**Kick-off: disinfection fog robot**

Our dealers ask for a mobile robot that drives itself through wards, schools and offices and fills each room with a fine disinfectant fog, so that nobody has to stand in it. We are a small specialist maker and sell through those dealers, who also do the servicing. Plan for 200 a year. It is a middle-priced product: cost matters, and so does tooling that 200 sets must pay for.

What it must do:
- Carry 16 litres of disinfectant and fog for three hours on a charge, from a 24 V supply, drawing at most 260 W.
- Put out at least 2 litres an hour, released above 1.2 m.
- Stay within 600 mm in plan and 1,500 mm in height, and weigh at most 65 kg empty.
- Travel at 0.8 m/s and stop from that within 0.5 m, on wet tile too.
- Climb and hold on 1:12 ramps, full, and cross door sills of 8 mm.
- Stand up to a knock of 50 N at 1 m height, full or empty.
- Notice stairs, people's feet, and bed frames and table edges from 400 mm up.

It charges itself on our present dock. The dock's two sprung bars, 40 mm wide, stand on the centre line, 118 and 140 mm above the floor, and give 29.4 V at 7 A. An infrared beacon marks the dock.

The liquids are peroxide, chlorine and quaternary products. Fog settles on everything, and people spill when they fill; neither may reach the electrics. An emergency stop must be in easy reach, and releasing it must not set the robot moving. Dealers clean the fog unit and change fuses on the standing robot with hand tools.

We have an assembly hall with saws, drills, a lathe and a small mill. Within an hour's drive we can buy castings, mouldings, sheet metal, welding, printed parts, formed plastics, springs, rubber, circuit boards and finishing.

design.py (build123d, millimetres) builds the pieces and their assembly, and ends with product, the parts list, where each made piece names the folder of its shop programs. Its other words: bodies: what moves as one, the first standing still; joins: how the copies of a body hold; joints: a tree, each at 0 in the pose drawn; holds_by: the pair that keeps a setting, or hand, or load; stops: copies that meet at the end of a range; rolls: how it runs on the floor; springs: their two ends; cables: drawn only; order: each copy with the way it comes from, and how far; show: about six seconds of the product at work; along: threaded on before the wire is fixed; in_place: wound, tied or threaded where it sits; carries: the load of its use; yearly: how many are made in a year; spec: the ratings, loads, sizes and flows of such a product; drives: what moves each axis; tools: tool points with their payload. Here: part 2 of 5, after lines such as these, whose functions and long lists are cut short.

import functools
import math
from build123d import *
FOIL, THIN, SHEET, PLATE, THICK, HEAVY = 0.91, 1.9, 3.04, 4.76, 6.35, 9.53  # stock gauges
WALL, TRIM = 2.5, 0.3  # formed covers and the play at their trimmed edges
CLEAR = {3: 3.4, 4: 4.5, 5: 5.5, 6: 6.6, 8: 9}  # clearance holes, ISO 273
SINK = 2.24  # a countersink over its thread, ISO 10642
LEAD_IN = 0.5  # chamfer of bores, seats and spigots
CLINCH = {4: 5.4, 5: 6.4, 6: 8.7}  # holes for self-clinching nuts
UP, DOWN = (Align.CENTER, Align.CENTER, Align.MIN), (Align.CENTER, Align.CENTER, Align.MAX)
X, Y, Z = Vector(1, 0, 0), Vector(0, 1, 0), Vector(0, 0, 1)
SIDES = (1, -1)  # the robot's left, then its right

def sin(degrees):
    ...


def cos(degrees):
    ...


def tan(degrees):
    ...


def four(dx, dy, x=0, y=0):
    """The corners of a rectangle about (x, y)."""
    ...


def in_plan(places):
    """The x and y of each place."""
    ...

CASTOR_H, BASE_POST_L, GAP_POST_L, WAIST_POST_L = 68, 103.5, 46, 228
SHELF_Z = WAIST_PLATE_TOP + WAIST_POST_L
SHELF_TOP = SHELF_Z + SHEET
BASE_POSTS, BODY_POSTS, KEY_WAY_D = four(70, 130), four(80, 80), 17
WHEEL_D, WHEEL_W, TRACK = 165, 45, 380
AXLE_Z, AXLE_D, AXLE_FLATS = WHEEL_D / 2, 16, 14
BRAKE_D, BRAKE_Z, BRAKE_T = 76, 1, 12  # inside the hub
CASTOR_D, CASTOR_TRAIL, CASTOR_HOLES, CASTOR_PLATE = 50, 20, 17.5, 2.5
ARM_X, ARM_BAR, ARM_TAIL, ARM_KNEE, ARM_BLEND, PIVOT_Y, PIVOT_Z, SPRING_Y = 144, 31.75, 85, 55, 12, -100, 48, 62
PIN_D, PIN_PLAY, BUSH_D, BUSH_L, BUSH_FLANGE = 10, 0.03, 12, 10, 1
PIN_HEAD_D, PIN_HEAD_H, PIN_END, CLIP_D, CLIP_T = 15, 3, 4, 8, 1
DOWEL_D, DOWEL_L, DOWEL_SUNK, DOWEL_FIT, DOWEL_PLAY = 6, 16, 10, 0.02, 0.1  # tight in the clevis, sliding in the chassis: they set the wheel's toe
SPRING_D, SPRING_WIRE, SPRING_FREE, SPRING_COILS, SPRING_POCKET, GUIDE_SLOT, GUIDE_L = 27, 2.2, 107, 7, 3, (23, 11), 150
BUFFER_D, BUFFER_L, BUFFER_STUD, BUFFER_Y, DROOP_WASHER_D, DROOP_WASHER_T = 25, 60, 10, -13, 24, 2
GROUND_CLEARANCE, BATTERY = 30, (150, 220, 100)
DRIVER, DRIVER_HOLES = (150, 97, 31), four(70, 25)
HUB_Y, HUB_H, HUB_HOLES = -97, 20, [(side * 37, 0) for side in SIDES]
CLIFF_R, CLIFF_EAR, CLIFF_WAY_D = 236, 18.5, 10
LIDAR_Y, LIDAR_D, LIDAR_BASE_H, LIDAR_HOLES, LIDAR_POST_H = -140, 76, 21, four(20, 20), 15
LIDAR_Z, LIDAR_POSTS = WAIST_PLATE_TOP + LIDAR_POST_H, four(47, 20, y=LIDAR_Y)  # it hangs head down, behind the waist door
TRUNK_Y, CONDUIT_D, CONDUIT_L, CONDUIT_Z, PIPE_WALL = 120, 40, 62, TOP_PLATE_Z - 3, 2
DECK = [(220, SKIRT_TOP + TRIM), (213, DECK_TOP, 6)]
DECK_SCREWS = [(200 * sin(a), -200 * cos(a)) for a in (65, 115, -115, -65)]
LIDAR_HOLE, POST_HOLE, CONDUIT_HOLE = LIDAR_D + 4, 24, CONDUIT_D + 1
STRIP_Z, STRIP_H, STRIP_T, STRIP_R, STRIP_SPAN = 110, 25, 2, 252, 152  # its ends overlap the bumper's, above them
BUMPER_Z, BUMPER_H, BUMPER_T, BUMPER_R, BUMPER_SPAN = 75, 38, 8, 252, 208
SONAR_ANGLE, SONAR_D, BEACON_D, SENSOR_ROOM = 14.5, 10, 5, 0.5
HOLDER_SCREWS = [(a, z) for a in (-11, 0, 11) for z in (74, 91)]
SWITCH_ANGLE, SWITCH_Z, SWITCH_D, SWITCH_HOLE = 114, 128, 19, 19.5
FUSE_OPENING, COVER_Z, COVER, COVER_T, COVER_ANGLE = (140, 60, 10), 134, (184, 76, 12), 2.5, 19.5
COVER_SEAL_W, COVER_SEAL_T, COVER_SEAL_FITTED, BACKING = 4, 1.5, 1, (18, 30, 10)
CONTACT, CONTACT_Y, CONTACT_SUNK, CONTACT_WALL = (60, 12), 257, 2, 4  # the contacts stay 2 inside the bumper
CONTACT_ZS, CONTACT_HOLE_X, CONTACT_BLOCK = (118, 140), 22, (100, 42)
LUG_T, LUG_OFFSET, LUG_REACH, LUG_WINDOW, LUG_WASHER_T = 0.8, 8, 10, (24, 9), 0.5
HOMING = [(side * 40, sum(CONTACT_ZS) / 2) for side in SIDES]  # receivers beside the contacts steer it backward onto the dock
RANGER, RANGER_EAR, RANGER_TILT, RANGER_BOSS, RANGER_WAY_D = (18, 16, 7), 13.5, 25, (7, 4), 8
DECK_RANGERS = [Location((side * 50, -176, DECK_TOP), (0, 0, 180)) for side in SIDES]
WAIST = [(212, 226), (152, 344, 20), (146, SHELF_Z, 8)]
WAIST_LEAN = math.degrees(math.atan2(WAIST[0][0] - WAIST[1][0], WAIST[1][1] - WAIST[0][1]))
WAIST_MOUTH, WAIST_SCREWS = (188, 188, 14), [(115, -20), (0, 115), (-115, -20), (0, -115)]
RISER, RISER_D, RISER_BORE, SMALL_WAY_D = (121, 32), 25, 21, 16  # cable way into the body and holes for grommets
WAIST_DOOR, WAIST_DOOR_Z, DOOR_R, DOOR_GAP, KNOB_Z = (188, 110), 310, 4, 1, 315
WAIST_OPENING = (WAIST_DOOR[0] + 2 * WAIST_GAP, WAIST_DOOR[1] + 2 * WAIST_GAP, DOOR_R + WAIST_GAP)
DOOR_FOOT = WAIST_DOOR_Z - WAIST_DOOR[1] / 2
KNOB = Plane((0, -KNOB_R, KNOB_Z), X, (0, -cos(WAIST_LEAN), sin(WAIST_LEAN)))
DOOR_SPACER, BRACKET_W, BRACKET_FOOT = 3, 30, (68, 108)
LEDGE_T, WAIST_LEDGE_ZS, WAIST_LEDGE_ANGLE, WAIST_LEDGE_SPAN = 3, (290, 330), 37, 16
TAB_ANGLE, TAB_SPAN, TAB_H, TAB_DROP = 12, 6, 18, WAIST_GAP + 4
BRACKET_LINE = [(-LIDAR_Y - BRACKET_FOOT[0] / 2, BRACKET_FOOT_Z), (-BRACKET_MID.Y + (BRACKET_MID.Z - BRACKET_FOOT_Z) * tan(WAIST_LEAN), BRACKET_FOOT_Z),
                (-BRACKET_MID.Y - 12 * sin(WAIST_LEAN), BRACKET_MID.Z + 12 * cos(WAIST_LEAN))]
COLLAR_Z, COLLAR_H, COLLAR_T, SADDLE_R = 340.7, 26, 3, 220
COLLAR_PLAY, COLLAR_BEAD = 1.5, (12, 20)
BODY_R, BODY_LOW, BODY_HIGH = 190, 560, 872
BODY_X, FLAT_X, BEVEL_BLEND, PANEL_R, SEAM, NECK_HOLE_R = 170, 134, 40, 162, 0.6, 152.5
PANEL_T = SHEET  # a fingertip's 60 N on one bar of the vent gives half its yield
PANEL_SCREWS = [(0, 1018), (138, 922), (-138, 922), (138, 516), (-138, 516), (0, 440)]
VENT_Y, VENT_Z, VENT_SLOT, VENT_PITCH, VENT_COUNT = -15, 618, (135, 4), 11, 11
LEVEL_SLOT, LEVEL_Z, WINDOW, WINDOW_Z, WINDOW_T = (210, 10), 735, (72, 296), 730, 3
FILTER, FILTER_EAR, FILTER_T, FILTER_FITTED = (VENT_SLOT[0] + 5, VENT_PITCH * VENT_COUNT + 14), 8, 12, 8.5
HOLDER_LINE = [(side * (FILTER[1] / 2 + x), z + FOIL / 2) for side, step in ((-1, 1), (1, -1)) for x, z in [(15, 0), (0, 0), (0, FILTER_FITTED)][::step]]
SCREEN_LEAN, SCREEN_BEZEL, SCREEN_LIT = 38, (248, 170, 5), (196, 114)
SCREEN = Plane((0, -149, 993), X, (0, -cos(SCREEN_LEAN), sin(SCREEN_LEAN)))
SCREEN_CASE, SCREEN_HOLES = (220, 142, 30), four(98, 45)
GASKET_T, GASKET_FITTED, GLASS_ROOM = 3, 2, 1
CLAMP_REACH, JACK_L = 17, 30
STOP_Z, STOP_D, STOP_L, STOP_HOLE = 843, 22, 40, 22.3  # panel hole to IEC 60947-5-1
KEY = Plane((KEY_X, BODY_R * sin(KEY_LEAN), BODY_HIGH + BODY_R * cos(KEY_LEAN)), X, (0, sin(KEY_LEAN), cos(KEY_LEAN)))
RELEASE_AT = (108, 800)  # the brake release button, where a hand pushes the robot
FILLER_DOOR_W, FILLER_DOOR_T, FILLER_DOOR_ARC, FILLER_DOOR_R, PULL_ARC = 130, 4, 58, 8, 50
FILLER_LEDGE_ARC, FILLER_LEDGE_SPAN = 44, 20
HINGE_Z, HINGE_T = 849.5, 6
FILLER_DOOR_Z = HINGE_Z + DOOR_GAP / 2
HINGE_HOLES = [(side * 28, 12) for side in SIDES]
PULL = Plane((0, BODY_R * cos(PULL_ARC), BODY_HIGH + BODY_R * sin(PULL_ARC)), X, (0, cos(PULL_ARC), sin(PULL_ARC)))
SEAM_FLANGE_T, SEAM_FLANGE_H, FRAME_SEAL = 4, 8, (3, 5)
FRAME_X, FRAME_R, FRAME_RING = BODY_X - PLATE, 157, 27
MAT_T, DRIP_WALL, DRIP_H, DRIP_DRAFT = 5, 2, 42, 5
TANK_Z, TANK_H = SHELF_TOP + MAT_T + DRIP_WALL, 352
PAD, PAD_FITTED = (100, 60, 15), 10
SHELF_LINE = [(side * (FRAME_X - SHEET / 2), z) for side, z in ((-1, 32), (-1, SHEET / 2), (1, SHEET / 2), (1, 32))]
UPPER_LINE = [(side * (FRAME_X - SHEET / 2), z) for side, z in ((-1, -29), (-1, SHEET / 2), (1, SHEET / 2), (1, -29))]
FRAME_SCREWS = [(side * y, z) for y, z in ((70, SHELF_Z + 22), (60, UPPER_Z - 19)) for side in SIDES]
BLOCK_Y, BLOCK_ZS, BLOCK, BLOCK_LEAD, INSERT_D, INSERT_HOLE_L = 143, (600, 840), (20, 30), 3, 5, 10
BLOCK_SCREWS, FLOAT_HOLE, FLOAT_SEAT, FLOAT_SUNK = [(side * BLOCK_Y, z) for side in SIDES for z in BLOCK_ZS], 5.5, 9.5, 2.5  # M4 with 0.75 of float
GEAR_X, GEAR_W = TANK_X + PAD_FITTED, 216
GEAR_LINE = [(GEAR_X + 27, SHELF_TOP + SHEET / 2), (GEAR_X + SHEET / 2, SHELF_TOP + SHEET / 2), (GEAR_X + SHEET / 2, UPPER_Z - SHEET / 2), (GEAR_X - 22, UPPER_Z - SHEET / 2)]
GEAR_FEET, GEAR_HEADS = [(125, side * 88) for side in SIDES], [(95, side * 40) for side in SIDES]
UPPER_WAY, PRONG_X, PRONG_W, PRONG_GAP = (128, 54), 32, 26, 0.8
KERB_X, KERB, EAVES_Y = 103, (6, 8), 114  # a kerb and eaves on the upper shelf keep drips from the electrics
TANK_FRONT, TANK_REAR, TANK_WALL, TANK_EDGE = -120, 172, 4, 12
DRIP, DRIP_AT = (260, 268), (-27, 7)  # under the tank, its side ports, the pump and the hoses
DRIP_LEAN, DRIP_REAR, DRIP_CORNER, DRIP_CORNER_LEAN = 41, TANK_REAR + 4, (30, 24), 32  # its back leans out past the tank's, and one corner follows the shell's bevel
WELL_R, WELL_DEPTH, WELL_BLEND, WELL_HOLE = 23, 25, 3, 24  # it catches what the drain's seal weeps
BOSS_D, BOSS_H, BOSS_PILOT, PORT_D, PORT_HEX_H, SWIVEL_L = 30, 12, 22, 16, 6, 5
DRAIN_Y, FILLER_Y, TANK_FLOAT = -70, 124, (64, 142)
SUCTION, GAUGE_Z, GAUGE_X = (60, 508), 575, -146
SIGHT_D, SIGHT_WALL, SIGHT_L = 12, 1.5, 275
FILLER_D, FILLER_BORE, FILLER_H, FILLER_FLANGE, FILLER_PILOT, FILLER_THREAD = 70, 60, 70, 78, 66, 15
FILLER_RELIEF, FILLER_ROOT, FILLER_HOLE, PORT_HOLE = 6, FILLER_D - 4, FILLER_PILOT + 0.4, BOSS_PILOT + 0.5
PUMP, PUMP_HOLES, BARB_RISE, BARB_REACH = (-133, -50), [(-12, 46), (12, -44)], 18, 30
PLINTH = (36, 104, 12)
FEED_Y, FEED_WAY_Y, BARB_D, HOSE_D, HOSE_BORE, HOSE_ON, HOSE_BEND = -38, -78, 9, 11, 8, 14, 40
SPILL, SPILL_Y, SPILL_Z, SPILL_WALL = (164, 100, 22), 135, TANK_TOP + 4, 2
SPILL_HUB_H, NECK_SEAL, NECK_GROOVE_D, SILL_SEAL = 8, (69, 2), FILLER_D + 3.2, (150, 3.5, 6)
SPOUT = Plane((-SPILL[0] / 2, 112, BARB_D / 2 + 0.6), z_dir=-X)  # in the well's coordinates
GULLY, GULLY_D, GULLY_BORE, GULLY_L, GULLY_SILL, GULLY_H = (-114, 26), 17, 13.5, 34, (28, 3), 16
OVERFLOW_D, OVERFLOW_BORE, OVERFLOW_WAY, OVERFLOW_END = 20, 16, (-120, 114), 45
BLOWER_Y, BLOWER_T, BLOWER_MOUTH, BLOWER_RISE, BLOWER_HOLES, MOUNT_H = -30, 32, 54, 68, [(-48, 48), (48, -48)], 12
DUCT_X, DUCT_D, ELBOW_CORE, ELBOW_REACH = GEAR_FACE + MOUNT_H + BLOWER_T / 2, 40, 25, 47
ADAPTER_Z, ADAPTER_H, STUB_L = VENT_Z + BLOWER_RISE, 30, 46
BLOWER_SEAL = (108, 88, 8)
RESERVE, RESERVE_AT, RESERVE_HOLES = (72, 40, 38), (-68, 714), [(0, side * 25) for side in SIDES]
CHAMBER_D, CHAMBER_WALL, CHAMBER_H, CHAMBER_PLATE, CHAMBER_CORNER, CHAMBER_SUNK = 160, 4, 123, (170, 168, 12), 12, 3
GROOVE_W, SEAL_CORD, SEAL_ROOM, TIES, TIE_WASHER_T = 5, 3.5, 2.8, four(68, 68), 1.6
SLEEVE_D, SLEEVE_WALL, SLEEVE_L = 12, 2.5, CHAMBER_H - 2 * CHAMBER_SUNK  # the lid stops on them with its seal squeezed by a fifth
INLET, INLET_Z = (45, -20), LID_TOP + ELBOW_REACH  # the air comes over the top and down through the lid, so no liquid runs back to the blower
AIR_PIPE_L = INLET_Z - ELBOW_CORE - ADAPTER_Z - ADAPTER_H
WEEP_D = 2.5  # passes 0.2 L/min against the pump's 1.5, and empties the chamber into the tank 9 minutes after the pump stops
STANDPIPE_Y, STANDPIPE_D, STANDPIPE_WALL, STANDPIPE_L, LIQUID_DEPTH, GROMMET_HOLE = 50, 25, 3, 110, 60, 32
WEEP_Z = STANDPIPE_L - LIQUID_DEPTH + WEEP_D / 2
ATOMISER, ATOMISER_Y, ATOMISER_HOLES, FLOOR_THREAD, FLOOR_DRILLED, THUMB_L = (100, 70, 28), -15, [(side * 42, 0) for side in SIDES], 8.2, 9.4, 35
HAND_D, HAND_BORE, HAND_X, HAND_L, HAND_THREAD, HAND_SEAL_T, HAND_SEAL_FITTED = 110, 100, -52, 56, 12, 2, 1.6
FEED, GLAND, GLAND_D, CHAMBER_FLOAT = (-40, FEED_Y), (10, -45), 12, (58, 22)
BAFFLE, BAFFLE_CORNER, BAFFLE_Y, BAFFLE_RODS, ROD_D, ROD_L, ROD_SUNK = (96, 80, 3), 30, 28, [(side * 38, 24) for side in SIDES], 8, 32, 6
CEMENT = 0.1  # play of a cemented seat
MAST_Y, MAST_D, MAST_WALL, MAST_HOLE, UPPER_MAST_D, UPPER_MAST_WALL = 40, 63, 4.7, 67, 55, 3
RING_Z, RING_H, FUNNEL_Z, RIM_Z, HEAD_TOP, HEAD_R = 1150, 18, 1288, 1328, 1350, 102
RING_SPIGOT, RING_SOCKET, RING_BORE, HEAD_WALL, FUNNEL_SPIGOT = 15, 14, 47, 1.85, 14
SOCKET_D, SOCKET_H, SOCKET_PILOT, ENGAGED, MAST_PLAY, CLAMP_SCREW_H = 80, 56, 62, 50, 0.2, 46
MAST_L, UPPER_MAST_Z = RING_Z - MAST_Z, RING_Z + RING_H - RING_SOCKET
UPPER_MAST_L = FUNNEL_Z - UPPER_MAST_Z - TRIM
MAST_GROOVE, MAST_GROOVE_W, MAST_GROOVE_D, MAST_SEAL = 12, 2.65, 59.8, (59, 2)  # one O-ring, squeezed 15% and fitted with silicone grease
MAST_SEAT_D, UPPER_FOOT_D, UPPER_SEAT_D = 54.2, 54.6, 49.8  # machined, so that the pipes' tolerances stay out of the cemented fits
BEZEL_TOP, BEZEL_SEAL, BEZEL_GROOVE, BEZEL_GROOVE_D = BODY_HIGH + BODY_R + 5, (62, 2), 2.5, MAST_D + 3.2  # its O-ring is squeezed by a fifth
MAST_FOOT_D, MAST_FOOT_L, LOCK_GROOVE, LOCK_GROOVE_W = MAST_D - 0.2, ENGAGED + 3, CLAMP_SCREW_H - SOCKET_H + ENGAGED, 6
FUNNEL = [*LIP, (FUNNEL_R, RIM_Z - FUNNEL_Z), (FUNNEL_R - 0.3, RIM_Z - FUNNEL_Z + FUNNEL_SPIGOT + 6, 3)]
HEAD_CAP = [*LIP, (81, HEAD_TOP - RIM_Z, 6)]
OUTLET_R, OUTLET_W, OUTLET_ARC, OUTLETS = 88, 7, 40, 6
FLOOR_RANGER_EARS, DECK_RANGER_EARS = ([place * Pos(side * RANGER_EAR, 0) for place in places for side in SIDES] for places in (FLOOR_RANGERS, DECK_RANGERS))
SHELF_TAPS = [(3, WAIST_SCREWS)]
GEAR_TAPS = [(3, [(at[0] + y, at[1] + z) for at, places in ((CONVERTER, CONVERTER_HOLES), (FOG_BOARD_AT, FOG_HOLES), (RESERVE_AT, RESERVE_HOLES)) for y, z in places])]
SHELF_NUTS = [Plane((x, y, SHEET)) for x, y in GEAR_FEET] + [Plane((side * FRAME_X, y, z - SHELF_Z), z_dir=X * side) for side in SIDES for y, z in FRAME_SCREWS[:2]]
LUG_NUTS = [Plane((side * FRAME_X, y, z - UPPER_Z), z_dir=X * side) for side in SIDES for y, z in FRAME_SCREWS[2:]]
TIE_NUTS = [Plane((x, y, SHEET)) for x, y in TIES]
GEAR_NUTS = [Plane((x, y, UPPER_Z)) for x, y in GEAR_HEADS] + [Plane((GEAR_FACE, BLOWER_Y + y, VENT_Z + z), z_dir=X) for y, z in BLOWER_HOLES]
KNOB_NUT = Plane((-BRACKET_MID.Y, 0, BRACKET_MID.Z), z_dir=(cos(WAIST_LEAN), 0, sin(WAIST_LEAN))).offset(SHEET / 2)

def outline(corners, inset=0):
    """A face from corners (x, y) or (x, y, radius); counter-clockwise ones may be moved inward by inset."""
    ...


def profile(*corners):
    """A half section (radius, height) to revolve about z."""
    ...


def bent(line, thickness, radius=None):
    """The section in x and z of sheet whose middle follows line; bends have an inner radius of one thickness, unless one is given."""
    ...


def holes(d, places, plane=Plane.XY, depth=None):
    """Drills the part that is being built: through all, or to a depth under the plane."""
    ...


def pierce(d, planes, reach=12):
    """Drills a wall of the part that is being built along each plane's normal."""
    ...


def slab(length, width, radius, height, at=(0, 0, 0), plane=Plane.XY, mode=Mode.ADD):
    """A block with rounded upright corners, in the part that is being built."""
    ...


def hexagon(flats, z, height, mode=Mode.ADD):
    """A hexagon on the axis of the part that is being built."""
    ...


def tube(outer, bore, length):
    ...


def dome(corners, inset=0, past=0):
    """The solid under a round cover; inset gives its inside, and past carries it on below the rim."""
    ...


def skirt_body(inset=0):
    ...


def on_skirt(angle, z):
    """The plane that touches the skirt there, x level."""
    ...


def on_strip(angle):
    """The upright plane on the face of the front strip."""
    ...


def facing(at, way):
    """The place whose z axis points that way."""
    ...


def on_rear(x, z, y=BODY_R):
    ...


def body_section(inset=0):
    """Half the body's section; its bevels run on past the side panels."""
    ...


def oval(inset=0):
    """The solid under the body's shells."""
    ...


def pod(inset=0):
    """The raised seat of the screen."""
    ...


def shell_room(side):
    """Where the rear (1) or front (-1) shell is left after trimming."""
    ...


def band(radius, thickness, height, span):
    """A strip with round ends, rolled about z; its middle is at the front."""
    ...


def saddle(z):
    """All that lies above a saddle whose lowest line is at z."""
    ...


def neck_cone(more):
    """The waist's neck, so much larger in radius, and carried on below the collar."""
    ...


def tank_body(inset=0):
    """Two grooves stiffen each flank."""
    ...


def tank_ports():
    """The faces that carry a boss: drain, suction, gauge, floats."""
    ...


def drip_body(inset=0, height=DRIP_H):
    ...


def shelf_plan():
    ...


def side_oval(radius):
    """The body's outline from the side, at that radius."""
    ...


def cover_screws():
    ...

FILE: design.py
def make_deck():
    with BuildPart() as part:
        add(dome(DECK))
        add(dome(DECK, WALL, past=1), mode=Mode.SUBTRACT)
        holes(POST_HOLE, BODY_POSTS + [OVERFLOW_WAY])
        holes(RANGER_WAY_D, in_plan(DECK_RANGERS))
        holes(CLEAR[3], in_plan(DECK_RANGER_EARS))
        holes(CONDUIT_HOLE, [(0, TRUNK_Y)])
        holes(CLEAR[4], DECK_SCREWS)
    return part.part


def strip_layer(radius, thickness):
    with BuildPart() as part:
        with Locations((0, 0, STRIP_Z)):
            add(band(radius, thickness, STRIP_H, STRIP_SPAN))
        pierce(SONAR_D + SENSOR_ROOM, [on_strip(side * SONAR_ANGLE) for side in SIDES])
        pierce(BEACON_D + SENSOR_ROOM, [on_strip(0)])
    return part.part


def make_front_strip():
    return strip_layer(STRIP_R, STRIP_T)


def make_sensor_holder():
    """Lies inside the skirt's front and carries the sonars and the dock receiver."""
    low, high = 66, STRIP_Z + 9
    with BuildPart() as part:
        slab(150, high - low, 6, 60, (0, (low + high) / 2, 200), Plane.XZ)
        add(skirt_body(WALL), mode=Mode.INTERSECT)
        add(skirt_body(WALL + 8), mode=Mode.SUBTRACT)
        pierce(2.3, [on_skirt(*spot) for spot in HOLDER_SCREWS], 15)
        pierce(SONAR_D + 0.2, [on_strip(side * SONAR_ANGLE) for side in SIDES], 20)
        pierce(BEACON_D + 0.2, [on_strip(0)], 20)
    return part.part


def cover_seal(width, thickness):
    """A frame round the fuse opening, from the floor of its groove toward the skirt."""
    length, height, corner = FUSE_OPENING
    with BuildPart() as part:
        for more, mode in ((COVER_SEAL_W + width / 2, Mode.ADD), (COVER_SEAL_W - width / 2, Mode.SUBTRACT)):
            slab(length + 2 * more, height + 2 * more, corner + more, 60, (0, COVER_Z, -CONTACT_Y), Plane.XZ, mode)
        add(skirt_body(-COVER_SEAL_FITTED), mode=Mode.INTERSECT)
        add(skirt_body(thickness - COVER_SEAL_FITTED), mode=Mode.SUBTRACT)
    return part.part


def make_contact_block():
    """Its flange covers the fuse opening. A window behind each contact lets the lug lie on the copper."""
    (length, height), middle = CONTACT_BLOCK, sum(CONTACT_ZS) / 2
    with BuildPart() as part:
        slab(*COVER, 60, (0, COVER_Z, -CONTACT_Y), Plane.XZ)
        add(skirt_body(-COVER_T), mode=Mode.INTERSECT)
        slab(length, height, 5, 25, (0, middle, -CONTACT_Y), Plane.XZ)
        add(skirt_body(), mode=Mode.SUBTRACT)
        add(cover_seal(COVER_SEAL_W + 1, COVER_SEAL_T), mode=Mode.SUBTRACT)
        slab(length - 6, height - 6, 2, 25, (0, middle, CONTACT_SUNK + CONTACT_WALL - CONTACT_Y), Plane.XZ, Mode.SUBTRACT)
        for z in CONTACT_ZS:
            slab(CONTACT[0] + 0.6, CONTACT[1] + 0.6, 3.3, CONTACT_SUNK, (0, z, -CONTACT_Y), Plane.XZ, Mode.SUBTRACT)
            slab(*LUG_WINDOW, 2, 25, (0, z, -CONTACT_Y), Plane.XZ, Mode.SUBTRACT)
        holes(CLEAR[3], [(side * CONTACT_HOLE_X, z) for z in CONTACT_ZS for side in SIDES], Plane.XZ)
        holes(BEACON_D + 0.2, HOMING, Plane.XZ)
        pierce(CLEAR[4], cover_screws())
    return part.part


def make_contact_backing():
    """Bonded inside the skirt; its insert takes a screw of the contact block. Its middle is at the back."""
    width, height, depth = BACKING
    seat = on_skirt(180, COVER_Z)
    with BuildPart() as part:
        slab(width, height, 3, 2 * depth, plane=seat.offset(-WALL - depth))
        add(skirt_body(WALL), mode=Mode.INTERSECT)
        pierce(INSERT_D, [seat], 2 * depth)
    return part.part


def make_charging_contact():
    with BuildPart() as part:
        slab(*CONTACT, 3, SHEET)
        with Locations(*[(x, 0, SHEET) for x in (-CONTACT_HOLE_X, 0, CONTACT_HOLE_X)]):  # the middle screw is the terminal
            CounterSinkHole(CLEAR[3] / 2, SINK * 3 / 2, counter_sink_angle=90)
    return part.part


# ---------------------------------------------------------------- waist: made pieces


@functools.cache
def waist_skin():
    with BuildPart() as part:
        add(dome(WAIST))
        add(dome(WAIST, WALL, past=1), mode=Mode.SUBTRACT)
    return part.part


def make_waist():
    with BuildPart() as part:
        add(waist_skin())
        slab(*WAIST_MOUTH, 10, (0, 0, SHELF_Z - 5), mode=Mode.SUBTRACT)
        holes(CLEAR[3], WAIST_SCREWS)
        holes(RISER_D + 3, [RISER, GULLY])
        slab(*WAIST_OPENING, 250, (0, WAIST_DOOR_Z, 0), Plane.XZ, Mode.SUBTRACT)
    return part.part


def make_waist_door():
    with BuildPart() as part:
        add(waist_skin())
        slab(*WAIST_DOOR, DOOR_R, 250, (0, WAIST_DOOR_Z, 0), Plane.XZ, Mode.INTERSECT)
        pierce(CLEAR[5], [KNOB])
    return part.part


def waist_inside(z):
    """The radius of the cone's inner face."""
    return WAIST[0][0] - (z - WAIST[0][1]) * tan(WAIST_LEAN) - WALL / cos(WAIST_LEAN)


def make_waist_ledge():
    """Bonded behind the door's edge; its middle is at the front."""
    (r0, low), (r1, high) = [(waist_inside(z), z) for z in WAIST_LEDGE_ZS]
    with BuildPart() as part:
        revolve(Rot(0, 0, -90 - WAIST_LEDGE_SPAN / 2) * profile((r0 - LEDGE_T, low), (r0, low), (r1, high), (r1 - LEDGE_T, high)), Axis.Z, WAIST_LEDGE_SPAN)
    return part.part


def make_door_tab():
    """Bonded behind the door's foot. It hooks behind the sill, so the door leans on its ledges until it is tilted out and lifted."""
    low, high = DOOR_FOOT - TAB_DROP, DOOR_FOOT + TAB_H
    r0, r1 = waist_inside(DOOR_FOOT), waist_inside(high)
    section = profile((r0 - LEDGE_T, low), (r0 - LEAD_IN, low), (r0, low + 2 * LEAD_IN), (r0, DOOR_FOOT), (r1, high), (r1 - LEDGE_T, high), (r0 - LEDGE_T, DOOR_FOOT))
    with BuildPart() as part:
        revolve(Rot(0, 0, -90 - TAB_SPAN / 2) * section, Axis.Z, TAB_SPAN)
    return part.part


def make_lidar_bracket():
    """The lidar hangs under its foot, and its tongue takes the door's knob. Its x points to the front."""
    with BuildPart() as part:
        extrude(bent(BRACKET_LINE, SHEET), BRACKET_W / 2, both=True)
        slab(*BRACKET_FOOT, 5, SHEET, (-LIDAR_Y, 0, LIDAR_Z))
        foot = Plane.XY.offset(LIDAR_Z + SHEET)
        holes(CLEAR[3], [(-y, x) for x, y in LIDAR_POSTS] + [(-LIDAR_Y - y, x) for x, y in LIDAR_HOLES], foot, SHEET)
        holes(SMALL_WAY_D, [(-LIDAR_Y, 0)], foot, SHEET)
        pierce(CLINCH[5], [KNOB_NUT])
    return part.part


def neck_band(inner, outer, low, high):
    """A saddle-shaped ring, measured from the neck and from the collar's lower edge."""
    with BuildPart() as part:
        add(neck_cone(outer))
        add(neck_cone(inner), mode=Mode.SUBTRACT)
        add(saddle(COLLAR_Z + low), mode=Mode.INTERSECT)
        add(saddle(COLLAR_Z + high), mode=Mode.SUBTRACT)
    return part.part


def make_collar():
    return neck_band(COLLAR_PLAY, COLLAR_PLAY + COLLAR_T, 0, COLLAR_H)


# ---------------------------------------------------------------- body frame and covers: made pieces


def make_lower_shelf():
    with BuildPart() as part:
        extrude(bent(SHELF_LINE, SHEET), 150, both=True)
        extrude(shelf_plan(), 50, mode=Mode.INTERSECT)
        holes(CLEAR[8], BODY_POSTS)
        holes(2 * WELL_R + 2, [(0, DRAIN_Y)])
        holes(RISER_D, [RISER, GULLY])
        for thread, places in SHELF_TAPS:
            holes(thread, places)
        pierce(CLINCH[5], SHELF_NUTS)
    return part.part


def make_upper_shelf():
    rear, front, edge = CHAMBER_PLATE[1] / 2, TANK_FRONT + 2, FRAME_X - 8
    with BuildPart() as part:
        extrude(bent(UPPER_LINE, SHEET), BODY_R, both=True)
        with BuildSketch():
            with Locations((0, (rear + front) / 2)):
                Rectangle(2 * edge, rear - front)
            with Locations((edge, 0)):  # eaves over the fog board
                Rectangle(edge - KERB_X + KERB[0], EAVES_Y, align=(Align.MAX, Align.MIN))
            with Locations(*[(0, side * (rear - 22)) for side in SIDES]):  # the four lugs
                Rectangle(2 * BODY_X, 44)
            with Locations(*[(side * PRONG_X, WALL + PRONG_GAP - BODY_R) for side in SIDES]):  # prongs that back the shell beside the stop button
                RectangleRounded(PRONG_W, 90, 3, align=(Align.CENTER, Align.MIN))
            with Locations((DUCT_X + 20, 0)):
                SlotCenterToCenter(40, DUCT_D + 4, mode=Mode.SUBTRACT)
        extrude(amount=50, both=True, mode=Mode.INTERSECT)
        pierce(CLINCH[6], TIE_NUTS)
        holes(CLEAR[4], GEAR_HEADS)
        holes(GROMMET_HOLE + 8, [(0, STANDPIPE_Y)])
        holes(RISER_D, [UPPER_WAY])
        holes(SMALL_WAY_D, [(PUMP[0], FEED_WAY_Y), (GAUGE_X, 0)])
        pierce(CLINCH[5], LUG_NUTS)
    return part.part


def make_shelf_kerb():
    with BuildPart() as part:
        slab(KERB[0], 2 * EAVES_Y, 2, KERB[1])
    return part.part


def make_gear_plate():
    """Keeps the electrics from the tank and carries blower, converter and fog board."""
    with BuildPart() as part:
        extrude(bent(GEAR_LINE, SHEET), GEAR_W / 2, both=True)
        slab(80, 130, 4, 34, (GEAR_X + 20, 0, SHELF_TOP - 20), mode=Mode.SUBTRACT)  # leaves two feet
        holes(CLEAR[5], GEAR_FEET)
        pierce(CLINCH[4], GEAR_NUTS, 2 * SHEET)
        for thread, places in GEAR_TAPS:
            holes(thread, places, Plane.YZ)
    return part.part


def make_side_frame():
    with BuildPart() as part:
        extrude(side_oval(FRAME_R), PLATE)
        with BuildSketch(Plane.YZ) as window:
            with Locations((0, 648)):
                RectangleRounded(224, 296, 20)
            with Locations((0, BODY_HIGH)):
                Circle(FRAME_R - FRAME_RING)
            with Locations((0, 785)):
                Rectangle(2 * FRAME_R, 90, mode=Mode.SUBTRACT)
            with Locations((0, 770)):
                RectangleRounded(224, 52, 20)
            with Locations((0, 740)):
                Rectangle(224, 40)
            with Locations((0, 815)):  # view of the sight tube
                Rectangle(60, 60)
            fillet([v for v in window.vertices() if abs(abs(v.X) - 30) < 0.1], 6)
        extrude(amount=PLATE, mode=Mode.SUBTRACT)
        holes(5, PANEL_SCREWS, Plane.YZ)
        with Locations(*[facing((PLATE, y, z), X) for y, z in FRAME_SCREWS]):
            CounterSinkHole(CLEAR[5] / 2, SINK * 5 / 2, counter_sink_angle=90)
        with Locations(*[facing((PLATE, y, z), X) for y, z in BLOCK_SCREWS]):
            CounterBoreHole(FLOAT_HOLE / 2, FLOAT_SEAT / 2, FLOAT_SUNK)
    return part.part


def make_vent_panel():
    with BuildPart() as part:
        extrude(side_oval(PANEL_R), PANEL_T)
        holes(CLEAR[5], PANEL_SCREWS, Plane.YZ)
        with BuildSketch(Plane.YZ):
            with Locations((VENT_Y, VENT_Z)):
                with GridLocations(0, VENT_PITCH, 1, VENT_COUNT):
                    SlotOverall(*VENT_SLOT)
        extrude(amount=PANEL_T, mode=Mode.SUBTRACT)
    return part.part


def make_window_panel():
    with BuildPart() as part:
        extrude(side_oval(PANEL_R), PANEL_T)
        holes(CLEAR[5], PANEL_SCREWS, Plane.YZ)
        with BuildSketch(Plane.YZ):
            with Locations((0, LEVEL_Z)):
                SlotOverall(*LEVEL_SLOT, rotation=90)
        extrude(amount=PANEL_T, mode=Mode.SUBTRACT)
    return part.part


def make_window():
    """Bonded outside, over the level slot."""
    with BuildPart() as part:
        slab(*WINDOW, 4, WINDOW_T)
    return part.part


def make_filter():
    """Its ears spring out behind the holder's ends."""
    length, height = FILTER
    with BuildPart() as part:
        Box(length, height, FILTER_T, align=UP)
        for side in SIDES:
            slab(FILTER_EAR, height + 2 * FILTER_EAR, 2, FILTER_T, (side * (length + FILTER_EAR) / 2, 0, 0))
    return part.part


def make_filter_holder():
    """Presses the filter on the vent panel; the filter is pulled out at one end for washing."""
    length, height = FILTER
    with BuildPart() as part:
        extrude(bent(HOLDER_LINE, FOIL), length / 2, both=True)
        for side in SIDES:
            slab(height - 18, length / 2 - 13, 5, 2 * FILTER_T, (0, side * (length / 4 - 2.5), 0), mode=Mode.SUBTRACT)
    return part.part


def screen_opening():
    """Width, height, corner and middle of the front shell's opening, as it is cut from the front."""
    slant = WALL * tan(SCREEN_LEAN)
    return SCREEN_CASE[0] + 2, round((SCREEN_CASE[1] + 2 + slant) * cos(SCREEN_LEAN)), 5, round(SCREEN.origin.Z - slant / 2 * cos(SCREEN_LEAN), 1)


def make_front_shell():
    *opening, middle = screen_opening()
    with BuildPart() as part:
        add([oval(), pod()])
        add(oval(WALL) + pod(WALL), mode=Mode.SUBTRACT)
        add(shell_room(-1), mode=Mode.INTERSECT)
        slab(*opening, 250, (0, middle, 0), Plane.XZ, Mode.SUBTRACT)
        holes(STOP_HOLE, [(0, STOP_Z)], Plane.XZ)
    return part.part


def filler_opening():
    """Width, height, corner and middle of the rear shell's opening."""
    low, high = FILLER_DOOR_Z - DOOR_GAP, round(BODY_HIGH + BODY_R * sin(FILLER_DOOR_ARC)) + DOOR_GAP
    return FILLER_DOOR_W + 2 * DOOR_GAP, high - low, DOOR_R + DOOR_GAP, (low + high) / 2


def make_rear_shell():
    *opening, middle = filler_opening()
    with BuildPart() as part:
        add(oval())
        add(oval(WALL), mode=Mode.SUBTRACT)
        add(shell_room(1), mode=Mode.INTERSECT)
        slab(*opening, 200, (0, middle, -250), Plane.XZ, Mode.SUBTRACT)
        holes(MAST_HOLE, [(0, MAST_Y)], Plane.XY.offset(HEAD_TOP), HEAD_TOP - BODY_HIGH)
        pierce(SWITCH_HOLE, [KEY, on_rear(*RELEASE_AT)])
        pierce(CLEAR[4], [on_rear(x, HINGE_Z - z) for x, z in HINGE_HOLES])
    return part.part


def make_filler_door():
    with BuildPart() as part:
        with BuildSketch(Plane.XY.offset(BODY_HIGH)) as section:
            with Locations((0, BODY_R - FILLER_DOOR_T / 2)):
                Rectangle(FILLER_DOOR_W, FILLER_DOOR_T)
        revolve(section.sketch, Axis((0, 0, BODY_HIGH), X), FILLER_DOOR_ARC)
        extrude(section.sketch, FILLER_DOOR_Z - BODY_HIGH)
        corners = [e for e in part.edges() if abs(e.length - FILLER_DOOR_T) < 0.01 and abs(e.center().Z - BODY_HIGH) > 1]
        fillet(corners, FILLER_DOOR_R)
        pierce(CLEAR[4], [PULL] + [on_rear(x, HINGE_Z + z) for x, z in HINGE_HOLES])
    return part.part


def make_filler_ledge():
    """Bonded behind the filler opening's edge. Origin on the axis of the shell's curve, level with that edge; z points away from the door."""
    door, shell = BODY_R - FILLER_DOOR_T, BODY_R - WALL
    section = profile((door - LEDGE_T, -8), (door, -8), (door, 0), (shell, 0), (shell, 18), (door - LEDGE_T, 18))
    with BuildPart() as part:
        revolve(Rot(0, 0, -FILLER_LEDGE_SPAN / 2) * section, Axis.Z, FILLER_LEDGE_SPAN)
    return part.part


def block_section():
    slope = (BODY_R - PANEL_R) / (BODY_X - FLAT_X)
    bevel = PANEL_R + slope * PLATE - WALL * math.hypot(1, slope) - BLOCK_Y
    return [(-BLOCK[0], -10), (-BLOCK_LEAD, -10), (0, BLOCK_LEAD - 10), (0, bevel), (-BLOCK[0], bevel + slope * BLOCK[0])]


def make_shell_block():
    """Screwed to the frame first; the shell is bonded to it there, and comes off with it. Origin at the insert, on the face that meets the side frame."""
    with BuildPart() as part:
        extrude(outline(block_section()), BLOCK[1] / 2, both=True)
        holes(INSERT_D, [(0, 0)], Plane.YZ, INSERT_HOLE_L)
    return part.part


def make_screen_gasket():
    with BuildPart() as part:
        slab(SCREEN_BEZEL[0] - 8, SCREEN_BEZEL[1] - 8, 4, GASKET_T)
        slab(SCREEN_CASE[0] + 3, SCREEN_CASE[1] + 5, 6, GASKET_T, mode=Mode.SUBTRACT)
    return part.part

def make_screen_clamp():
    """Screwed to the screen's back; its jack screw bears on the shell and sets the gasket's squeeze."""
    with BuildPart() as part:
        slab(CLAMP_REACH + 15, 16, 3, PLATE, (CLAMP_REACH / 2 - 1, 0, 0))
        holes(CLEAR[4], [(0, 0)])
        holes(4, [(CLAMP_REACH, 0)])
    return part.part


def make_mast_bezel():
    """Bedded on the shell with adhesive all round; its O-ring seals the mast."""
    with BuildPart() as part:
        with Locations((0, MAST_Y, BEZEL_TOP)):
            Cone(MAST_D / 2 + 6, MAST_D / 2 + 3.5, 25, align=DOWN)
            Hole(MAST_D / 2 + 0.3)
        with Locations((0, MAST_Y, BEZEL_TOP - BEZEL_GROOVE - MAST_GROOVE_W / 2)):
            add(tube(BEZEL_GROOVE_D, 0, MAST_GROOVE_W), mode=Mode.SUBTRACT)
        add(oval(), mode=Mode.SUBTRACT)
    return part.part


def seam_rib(thickness):
    """It follows the inside of the crown from one side frame to the other. Origin on the axis of the crown's curve."""
    with BuildPart() as part:
        with BuildSketch():
            add(body_section(WALL))
            add(body_section(WALL + SEAM_FLANGE_H), mode=Mode.SUBTRACT)
            with Locations((0, FRAME_R + TRIM)):
                Rectangle(2 * (BODY_X - TRIM), BODY_R, align=(Align.CENTER, Align.MIN), mode=Mode.INTERSECT)
        extrude(amount=thickness)
    return part.part


def make_seam_flange():
    """Cemented under each shell's edge; the two squeeze the seam's gasket by a third."""
    return seam_rib(SEAM_FLANGE_T)


def make_seam_gasket():
    return seam_rib(GASKET_T)


# ---------------------------------------------------------------- tank and fog unit: made pieces


def make_mat():
    with BuildPart() as part:
        slab(DRIP[0] - 8, DRIP[1] - 8, 12, MAT_T, (*DRIP_AT, 0))
        extrude(shelf_plan(), MAT_T, mode=Mode.INTERSECT)
        holes(18, BODY_POSTS)
        holes(POST_HOLE, [GULLY])
        holes(8, WAIST_SCREWS[1:])
        holes(2 * (WELL_R + WELL_BLEND), [(0, DRAIN_Y)])
    return part.part


def make_drip_tray():
    with BuildPart() as part:
        add(drip_body())
        add(drip_body(DRIP_WALL), mode=Mode.SUBTRACT)
        split(bisect_by=Plane.XZ.offset(-DRIP_REAR))
        holes(WELL_HOLE, [(0, DRAIN_Y)])
        holes(GULLY_D + 1, [GULLY])
    return part.part


def make_tray_outlet():
    """Bonded into the drip tray. The spill hose empties straight down its bore, so a careless fill leaves the leak probe dry."""
    r, bore, barb, (sill_d, sill_h) = GULLY_D / 2, GULLY_BORE / 2, BARB_D / 2, GULLY_SILL
    top = GULLY_H + HOSE_ON + 1
    with BuildPart() as part:
        revolve(profile((bore, -GULLY_L), (r - LEAD_IN, -GULLY_L), (r, 2 - GULLY_L), (r, 0), (sill_d / 2, 0), (sill_d / 2, sill_h), (r + 2, sill_h), (r + 2, GULLY_H),
                        (barb, GULLY_H), (barb, top), (3, top), (3, GULLY_H - 2), (bore, GULLY_H - 2)), Axis.Z)
        with Locations((0, 0, sill_h)):  # two windows
            Box(12, sill_d, GULLY_H - 2 - sill_h, align=UP, mode=Mode.SUBTRACT)
    return part.part


def make_spill_well():
    """Pushed over the filler neck onto its flange; a chimney round the floats' boss keeps it from turning."""
    length, width, height = SPILL
    with BuildPart() as part:
        slab(length, width, 6, height, (0, SPILL_Y, 0))
        slab(length - 2 * SPILL_WALL, width - 2 * SPILL_WALL, 6 - SPILL_WALL, height, (0, SPILL_Y, SPILL_WALL), mode=Mode.SUBTRACT)
        with Locations((0, FILLER_Y)):
            Cylinder(NECK_GROOVE_D / 2 + SPILL_WALL, SPILL_HUB_H, align=UP)
        with Locations(TANK_FLOAT):
            Cylinder(BOSS_D / 2 + LEAD_IN + SPILL_WALL, height, align=UP)
        with Locations(SPOUT.location):
            Cylinder(BARB_D / 2, HOSE_ON + 1, align=UP)
        holes(FILLER_D + 0.6, [(0, FILLER_Y)])
        holes(BOSS_D + 2 * LEAD_IN, [TANK_FLOAT])
        pierce(6, [SPOUT], HOSE_ON + 2)
        with Locations((0, FILLER_Y, (SPILL_HUB_H - MAST_GROOVE_W) / 2)):
            Cylinder(NECK_GROOVE_D / 2, MAST_GROOVE_W, align=UP, mode=Mode.SUBTRACT)
    return part.part


def make_pump_plinth():
    """Cemented into the drip tray: the pump stands above the wet, and no screw pierces the tray."""
    with BuildPart() as part:
        Box(*PLINTH, align=UP)
        holes(3, PUMP_HOLES)
    return part.part


def make_tank():
    with BuildPart() as part:
        add(tank_body())
        add(tank_body(TANK_WALL), mode=Mode.SUBTRACT)
        top = Plane.XY.offset(TANK_H)
        holes(FILLER_HOLE, [(0, FILLER_Y)], top, 8)
        holes(GROMMET_HOLE, [(0, STANDPIPE_Y)], top, 8)
        pierce(PORT_HOLE, tank_ports(), 8)
    return part.part


def make_tank_boss():
    """Spin-welded to the tank; tapped M16 x 1.5."""
    with BuildPart() as part:
        revolve(profile((PORT_D / 2, -TANK_WALL), (BOSS_PILOT / 2 - 0.5, -TANK_WALL), (BOSS_PILOT / 2, 0.5 - TANK_WALL), (BOSS_PILOT / 2, 0),
                        (BOSS_D / 2, 0), (BOSS_D / 2, BOSS_H), (PORT_D / 2, BOSS_H)), Axis.Z)
    return part.part


def make_filler_neck():
    """Spin-welded to the tank; threaded M70 x 3."""
    r, root, bore, relief = FILLER_D / 2, FILLER_ROOT / 2, FILLER_BORE / 2, FILLER_H - FILLER_THREAD
    with BuildPart() as part:
        revolve(profile((bore, -TANK_WALL), (FILLER_PILOT / 2, -TANK_WALL), (FILLER_PILOT / 2, 0), (FILLER_FLANGE / 2, 0), (FILLER_FLANGE / 2, 4), (r, 4),
                        (r, relief - FILLER_RELIEF), (root, relief - FILLER_RELIEF), (root, relief), (r, relief), (r, FILLER_H - 2), (root, FILLER_H), (bore, FILLER_H)), Axis.Z)
    return part.part


def make_tank_pad():
    with BuildPart() as part:
        slab(PAD[0], PAD[1], 6, PAD[2])
    return part.part


def make_sight_tube():
    return tube(SIGHT_D, SIGHT_D - 2 * SIGHT_WALL, SIGHT_L)


def chamber_groove(z, depth):
    mean = CHAMBER_D - CHAMBER_WALL
    with Locations((0, 0, z)):
        add(tube(mean + GROOVE_W, mean - GROOVE_W, depth), mode=Mode.SUBTRACT)


def make_chamber_floor():
    length, width, height = CHAMBER_PLATE
    places = [(x, ATOMISER_Y + y) for x, y in ATOMISER_HOLES]
    with BuildPart() as part:
        slab(length, width, CHAMBER_CORNER, height)
        chamber_groove(height - CHAMBER_SUNK, CHAMBER_SUNK)
        holes(CLEAR[6], TIES)
        holes(STANDPIPE_D + CEMENT, [(0, STANDPIPE_Y)])
        holes(4, places, Plane.XY.offset(height), FLOOR_THREAD)
        holes(3.3, places, Plane.XY.offset(height), FLOOR_DRILLED)
    return part.part


def make_chamber_wall():
    with BuildPart() as part:
        add(tube(CHAMBER_D, CHAMBER_D - 2 * CHAMBER_WALL, CHAMBER_H))
        holes(HAND_D + CEMENT, [(0, CHAMBER_H / 2)], Plane((-CHAMBER_D, 0, 0), -Y, -X), CHAMBER_D)
    return part.part


def make_chamber_lid():
    length, width, height = CHAMBER_PLATE
    with BuildPart() as part:
        slab(length, width, CHAMBER_CORNER, height)
        chamber_groove(0, CHAMBER_SUNK + SEAL_ROOM)
        holes(CLEAR[6], TIES)
        holes(SOCKET_PILOT + CEMENT, [(0, MAST_Y)])
        holes(DUCT_D + CEMENT, [INLET])
        holes(PORT_D, [FEED, CHAMBER_FLOAT])
        holes(GLAND_D, [GLAND])
        holes(ROD_D + CEMENT, BAFFLE_RODS, Plane.XY.offset(ROD_SUNK), ROD_SUNK)
    return part.part


def make_tie_sleeve():
    return tube(SLEEVE_D, SLEEVE_D - 2 * SLEEVE_WALL, SLEEVE_L)


def make_baffle():
    with BuildPart() as part:
        slab(BAFFLE[0], BAFFLE[1], BAFFLE_CORNER, BAFFLE[2], (0, BAFFLE_Y, 0))
        holes(ROD_D + CEMENT, BAFFLE_RODS)
    return part.part


def make_baffle_rod():
    return tube(ROD_D, 0, ROD_L)


def make_standpipe():
    """Its rim sets the highest level; the weep hole, level with the chamber's floor, drains the rest."""
    with BuildPart() as part:
        add(tube(STANDPIPE_D, STANDPIPE_D - 2 * STANDPIPE_WALL, STANDPIPE_L))
        holes(WEEP_D, [(0, WEEP_Z)], Plane.YZ.offset(STANDPIPE_D), STANDPIPE_D)
    return part.part


def make_air_pipe():
    return tube(DUCT_D, DUCT_D - 2 * PIPE_WALL, AIR_PIPE_L)


def make_air_stub():
    return tube(DUCT_D, DUCT_D - 2 * PIPE_WALL, STUB_L)


def make_blower_seal():
    """Between the blower's inlet and the filter, so that no fogged air is drawn over the electrics."""
    return tube(*BLOWER_SEAL)


def make_blower_adapter():
    """From the blower's mouth to the round pipe. Origin on the mouth."""
    width, length, seat = BLOWER_T + 0.2, BLOWER_MOUTH + 0.2, DUCT_D + 0.2
    with BuildPart() as part:
        for more, mode in ((4, Mode.ADD), (-4, Mode.SUBTRACT)):
            with BuildSketch():
                RectangleRounded(width + more, length + more, 3)
            with BuildSketch(Plane.XY.offset(ADAPTER_H)):
                Circle((seat + more) / 2)
            loft(mode=mode)
        slab(width + 4, length + 4, 3, 8, (0, 0, -8))
        Box(width, length, 8, align=DOWN, mode=Mode.SUBTRACT)
        with Locations((0, 0, ADAPTER_H)):
            add(tube(seat + 4, seat, 18))
    return part.part


# ---------------------------------------------------------------- mast and head: made pieces


def make_mast_socket():
    bore, seat, foot = MAST_D / 2 - MAST_WALL, (MAST_D + MAST_PLAY) / 2, -CHAMBER_PLATE[2]
    with BuildPart() as part:
        revolve(profile((bore, foot), (SOCKET_PILOT / 2 - 0.5, foot), (SOCKET_PILOT / 2, foot + 0.5), (SOCKET_PILOT / 2, 0), (SOCKET_D / 2, 0), (SOCKET_D / 2, SOCKET_H),
                        (seat + 1, SOCKET_H), (seat, SOCKET_H - 3), (seat, SOCKET_H - ENGAGED), (bore, SOCKET_H - ENGAGED)), Axis.Z)
        holes(4, [(0, CLAMP_SCREW_H)], Plane.XZ, SOCKET_D)
    return part.part


def mast_bore(bore, seat, depth, top):
    """Corners from a pipe's top down into its bored seat."""
    return (seat / 2 + LEAD_IN, top), (seat / 2, top - LEAD_IN), (seat / 2, top - depth - 1), (bore / 2, top - depth - 1), (bore / 2, 0)


def make_lower_mast():
    r, foot = MAST_D / 2, MAST_FOOT_D / 2
    with BuildPart() as part:
        revolve(profile((foot - 1, 0), (foot, 1), (foot, MAST_FOOT_L), (r, MAST_FOOT_L), (r, MAST_L), *mast_bore(MAST_D - 2 * MAST_WALL, MAST_SEAT_D, RING_SPIGOT, MAST_L)), Axis.Z)
        with Locations((0, 0, MAST_GROOVE - MAST_GROOVE_W / 2)):
            add(tube(MAST_D + 2, MAST_GROOVE_D, MAST_GROOVE_W), mode=Mode.SUBTRACT)
        with Locations((0, 0, LOCK_GROOVE - LOCK_GROOVE_W / 2)):  # the screw's tip catches here
            add(tube(MAST_D + 2, MAST_GROOVE_D, LOCK_GROOVE_W), mode=Mode.SUBTRACT)
    return part.part


def make_mast_ring():
    r, spigot, seat = MAST_D / 2, (MAST_SEAT_D - CEMENT) / 2, (UPPER_FOOT_D + CEMENT) / 2
    with BuildPart() as part:
        revolve(profile((RING_BORE / 2, -RING_SPIGOT), (spigot - 0.5, -RING_SPIGOT), (spigot, 0.5 - RING_SPIGOT), (spigot, 0), (r - 1, 0), (r, 1), (r, RING_H - 1), (r - 1, RING_H),
                        (seat, RING_H), (seat, RING_H - RING_SOCKET), (RING_BORE / 2, RING_H - RING_SOCKET)), Axis.Z)
    return part.part


def make_upper_mast():
    r, foot, turned = UPPER_MAST_D / 2, UPPER_FOOT_D / 2, RING_SOCKET + LEAD_IN
    with BuildPart() as part:
        revolve(profile((foot - LEAD_IN, 0), (foot, LEAD_IN), (foot, turned), (r, turned), (r, UPPER_MAST_L),
                        *mast_bore(UPPER_MAST_D - 2 * UPPER_MAST_WALL, UPPER_SEAT_D, FUNNEL_SPIGOT, UPPER_MAST_L)), Axis.Z)
    return part.part


def make_funnel():
    """Rim down, as it is formed."""
    with BuildPart() as part:
        add(dome(FUNNEL))
        add(dome(FUNNEL, HEAD_WALL, past=1), mode=Mode.SUBTRACT)
        split(bisect_by=Plane.XY.offset(RIM_Z - FUNNEL_Z + FUNNEL_SPIGOT), keep=Keep.BOTTOM)
    return part.part


def outlets():
    with BuildSketch() as sketch:
        with PolarLocations(0, OUTLETS):
            SlotArc(Edge.make_circle(OUTLET_R, start_angle=-OUTLET_ARC / 2, end_angle=OUTLET_ARC / 2), OUTLET_W)
    return sketch.sketch


def make_head_cap():
    with BuildPart() as part:
        add(dome(HEAD_CAP))
        add(dome(HEAD_CAP, HEAD_WALL, past=1), mode=Mode.SUBTRACT)
        extrude(outlets(), HEAD_TOP - RIM_Z, dir=Z, mode=Mode.SUBTRACT)
    return part.part


# ---------------------------------------------------------------- standard parts


@functools.cache
def cap_screw(d, length):
    """ISO 4762."""
    head, key = {3: (5.5, 2.5), 4: (7, 3), 5: (8.5, 4), 6: (10, 5), 8: (13, 6)}[d]
    with BuildPart() as part:
        revolve(profile((0, -length), (d / 2, -length), (d / 2, 0), (head / 2, 0), (head / 2, 0.9 * d), (head / 2 - 0.1 * d, d), (0, d)), Axis.Z)
        hexagon(key, 0.45 * d, d, Mode.SUBTRACT)
    return part.part


@functools.cache
def button_screw(d, length):
    """ISO 7380."""
    head, key = {3: (5.7, 2), 4: (7.6, 2.5), 5: (9.5, 3), 6: (10.5, 4), 8: (14, 5)}[d]
    high = 0.55 * d
    with BuildPart() as part:
        revolve(profile((0, -length), (d / 2, -length), (d / 2, 0), (head / 2, 0), (head / 2, 0.15 * high), (0.45 * head, 0.45 * high), (0.75 * key, high), (0, high)), Axis.Z)
        hexagon(key, 0.4 * high, d, Mode.SUBTRACT)
    return part.part


@functools.cache
def sunk_screw(d, length):
    """ISO 10642."""
    with BuildPart() as part:
        revolve(profile((0, -length), (d / 2, -length), (d / 2, -0.62 * d), (1.12 * d, 0), (0, 0)), Axis.Z)
        hexagon({3: 2, 4: 2.5, 5: 3}[d], -0.4 * d, d, Mode.SUBTRACT)
    return part.part


def set_screw(d, length):
    """ISO 4026."""
    with BuildPart() as part:
        Cylinder(d / 2, length, align=DOWN)
        hexagon(d / 2, -0.6 * d, d, Mode.SUBTRACT)
    return part.part


def make_tapping_screw():
    with BuildPart() as part:
        revolve(profile((0, -9.5), (0.3, -9.5), (1.45, -7.2), (1.45, 0), (2.75, 0), (2.75, 1.4), (1.8, 2.4), (0, 2.4)), Axis.Z)
        with Locations((0, 0, 1.2)):
            for turn in (0, 90):
                Box(3, 0.7, 2, align=UP, rotation=(0, 0, turn), mode=Mode.SUBTRACT)
    return part.part


@functools.cache
def nut(d, flats, height):
    with BuildPart() as part:
        hexagon(flats, 0, height)
        Hole(d / 2)
    return part.part


@functools.cache
def clinch_nut(d):
    body, height = {4: (7.9, 2), 5: (8.7, 2), 6: (11, 4)}[d]
    with BuildPart() as part:
        Cylinder(body / 2, height, align=UP)
        Cylinder(CLINCH[d] / 2, 0.9, align=DOWN)
        Hole(d / 2)
    return part.part


def make_droop_nut():
    """A nylon-insert nut with a captive washer."""
    with BuildPart() as part:
        Cylinder(DROOP_WASHER_D / 2, DROOP_WASHER_T, align=UP)
        hexagon(13, DROOP_WASHER_T, 6.8)
        Cylinder(6.1, DROOP_WASHER_T + 9.2, align=UP)
        Hole(4)
    return part.part


def make_ring_terminal():
    """Its barrel stands upright beside the ring."""
    with BuildPart() as part:
        slab(LUG_OFFSET + 7, 7, 3.4, LUG_T, (LUG_OFFSET / 2, 0, 0))
        with Locations((LUG_OFFSET, 0)):
            Cylinder(2, LUG_REACH, align=UP)
        holes(3.2, [(0, 0)])
    return part.part


def make_guide_rod():
    with BuildPart() as part:
        Cylinder(4, GUIDE_L, align=DOWN)
    return part.part


def make_dowel():
    """ISO 2338."""
    with BuildPart() as part:
        Cylinder(DOWEL_D / 2, DOWEL_L, align=UP)
        chamfer(part.edges().filter_by(GeomType.CIRCLE), 0.6)
    return part.part


def make_buffer():
    with BuildPart() as part:
        Cylinder(BUFFER_D / 2, BUFFER_L, align=DOWN)
        Cylinder(3, BUFFER_STUD, align=UP)
    return part.part


def make_insert():
    with BuildPart() as part:
        Cylinder(INSERT_D / 2, 8, align=DOWN)
        Hole(2)
    return part.part


def make_e_clip():
    with BuildPart() as part:
        add(tube(16, CLIP_D, CLIP_T))
        with Locations((8, 0)):
            Box(16, 6.5, 4, mode=Mode.SUBTRACT)
    return part.part


def o_ring(bore, cord):
    with BuildPart() as part:
        Torus((bore + cord) / 2, cord / 2)
    return part.part


@functools.cache
def standoff(height):
    with BuildPart() as part:
        hexagon(5.5, 0, height)
        Cylinder(1.5, 4, align=DOWN)
        holes(3, [(0, 0)], Plane.XY.offset(height), 6)
    return part.part


def make_bush():
    with BuildPart() as part:
        Cylinder(9, BUSH_FLANGE, align=UP)
        Cylinder(BUSH_D / 2, BUSH_L - BUSH_FLANGE, align=DOWN)
        Hole(PIN_D / 2 + 0.02)
    return part.part


def make_gland():
    with BuildPart() as part:
        hexagon(15, 0, 3.5)
        revolve(profile((0, -8), (6, -8), (6, 5.5), (8.3, 5.5), (8.3, 17), (6, 22), (0, 22)), Axis.Z)
        Hole(2.6)
    return part.part


# ---------------------------------------------------------------- bought units


def make_wheel_stator():
    """Axle along z, which points outward; origin in the middle of the wheel."""
    reach, shoulder = TRACK / 2 - ARM_X + ARM_BAR / 2 + 2, TRACK / 2 - ARM_X - ARM_BAR / 2 - 1.5
    with BuildPart() as part:
        revolve(profile((0, -reach), (AXLE_D / 2, -reach), (AXLE_D / 2, -shoulder), (10, -shoulder), (10, -13), (54, -13), (54, 13), (10, 13), (10, 18), (0, 18)), Axis.Z)
        with Locations(*[(0, side * (AXLE_FLATS / 2 + 2), -shoulder) for side in SIDES]):
            Box(AXLE_D, 4, reach, align=DOWN, mode=Mode.SUBTRACT)
        add(make_wheel_brake(), mode=Mode.SUBTRACT)
    return part.part


def make_wheel_brake():
    """Springs put it on; 24 V lifts it."""
    with BuildPart() as part:
        with Locations((0, 0, BRAKE_Z)):
            add(tube(BRAKE_D, 20, BRAKE_T))
    return part.part


def make_wheel_hub():
    half = WHEEL_W / 2 - 1
    with BuildPart() as part:
        revolve(profile((10.05, -half), (64, -half), (64, half), (50, half), (46, half - 1.5), (0, half - 1.5), (0, 18.1), (10.05, 18.1), (10.05, 14), (55, 14), (55, -14), (10.05, -14)), Axis.Z)
    return part.part


def make_tyre():
    r, half = WHEEL_D / 2, WHEEL_W / 2
    with BuildPart() as part:
        revolve(profile((64, -half), (r, -half, 8), (r, half, 8), (64, half)), Axis.Z)
        with Locations(*[(0, 0, z - 1) for z in (-7, 7)]):  # tread
            add(tube(WHEEL_D + 2, WHEEL_D - 4, 2), mode=Mode.SUBTRACT)
    return part.part


def castor_plate(hole_x):
    """Origin on the mounting face."""
    with BuildPart() as part:
        slab(2 * (hole_x + 6), 2 * (CASTOR_HOLES + 6), 6, CASTOR_PLATE, (0, 0, -CASTOR_PLATE))
        revolve(profile((0, 0), (18, 0), (18, -7), (4, -7), (4, -9.7), (9, -9.7), (9, -12), (0, -12)), Axis.Z)
        holes(CLEAR[5], four(hole_x, CASTOR_HOLES))
    return part.part


def castor_fork(width, head):
    """head: what stands on each end of the axle."""
    axle, inner = (-CASTOR_TRAIL, CASTOR_D / 2 - CASTOR_H), width / 2 + 0.2
    with BuildPart() as part:
        with Locations((0, 0, -9.65)):
            add(tube(2 * round(math.hypot(inner + 2, 14)), 8.1, 2.6))
        cheek = outline([(-14, -9), (axle[0] - 10, axle[1] - 7, 6), (axle[0] + 6, axle[1] - 7, 6), (14, -9)])
        for side in SIDES:
            extrude(Plane.YZ.offset(side * inner) * cheek, 2, dir=X * side)
        with Locations(facing((0, *axle), X)):
            Cylinder(3, width + 4)
        with Locations(*[facing((side * (inner + 2), *axle), X * side) for side in SIDES]):
            add(head)
    return part.part


def castor_wheel(width):
    r, half = CASTOR_D / 2, width / 2
    with BuildPart() as part:
        revolve(profile((3.05, -half), (r, -half, 4), (r, half, 4), (3.05, half)), Axis.Z)
    return part.part


def make_battery():
    with BuildPart() as part:
        slab(BATTERY[0], BATTERY[1], 5, BATTERY[2])
        fillet(part.edges().group_by(Axis.Z)[-1], 3)
    return part.part


def make_reserve_battery():
    length, width, height = RESERVE
    with BuildPart() as part:
        slab(20, width + 20, 4, 2)
        slab(length, width, 4, height)
        holes(CLEAR[3], RESERVE_HOLES)
    return part.part


def make_driver():
    length, width, height = DRIVER
    with BuildPart() as part:
        slab(length, width, 3, 3)
        slab(length - 22, width, 2, height)
        with Locations((0, 0, height)):
            with GridLocations(12, 0, 9, 1):
                Box(5, width - 30, 6, mode=Mode.SUBTRACT)
        holes(CLEAR[4], DRIVER_HOLES)
    return part.part


def make_sensor_hub():
    with BuildPart() as part:
        slab(84, 26, 4, 2)
        slab(62, 26, 2, HUB_H)
        holes(CLEAR[3], HUB_HOLES)
    return part.part


def make_cliff_sensor():
    """Its lenses look 45 degrees outward, far enough for turning on the spot and for 0.2 m/s astern."""
    with BuildPart() as part:
        slab(44.5, 8, 3.5, 2)
        extrude(Plane.YZ * outline([(-6.5, 0), (6.5, 0), (6.5, 5), (-1.5, 13), (-6.5, 13)]), 14.75, both=True)
        holes(3.2, [(side * CLIFF_EAR, 0) for side in SIDES])
        holes(7, [(-9, 0), (9, 0)], Plane((0, 2.5, 9), X, Y + Z), 1.5)
    return part.part


def make_ranger():
    """Origin on the mounting face, where its lead leaves. It looks along y, tilted away from that face."""
    width, length, height = RANGER
    lean = height * tan(RANGER_TILT)
    with BuildPart() as part:
        slab(2 * RANGER_EAR + 8, 8, 3.5, 2)
        extrude(Plane.YZ * outline([(-length / 2, 0), (length / 2, 0), (length / 2 - lean, height), (-length / 2, height)]), width / 2, both=True)
        Cylinder(RANGER_BOSS[0] / 2, RANGER_BOSS[1], align=DOWN)
        holes(3.2, [(side * RANGER_EAR, 0) for side in SIDES])
        holes(4, [(side * 4, 0) for side in SIDES], Plane((0, (length - lean) / 2, height / 2), X, (0, cos(RANGER_TILT), sin(RANGER_TILT))), 0.5)
    return part.part


def make_bumper():
    """A safety edge round the flanks and the back."""
    low, high = BUMPER_Z - BUMPER_H / 2, BUMPER_Z + BUMPER_H / 2
    section = profile((BUMPER_R - 5, low), (BUMPER_R + BUMPER_T, low, 4), (BUMPER_R + BUMPER_T, high, 4), (BUMPER_R - 5, high))
    with BuildPart() as part:
        revolve(Rot(0, 0, 90 - BUMPER_SPAN / 2) * section, Axis.Z, BUMPER_SPAN)
        add(skirt_body(), mode=Mode.SUBTRACT)
    return part.part
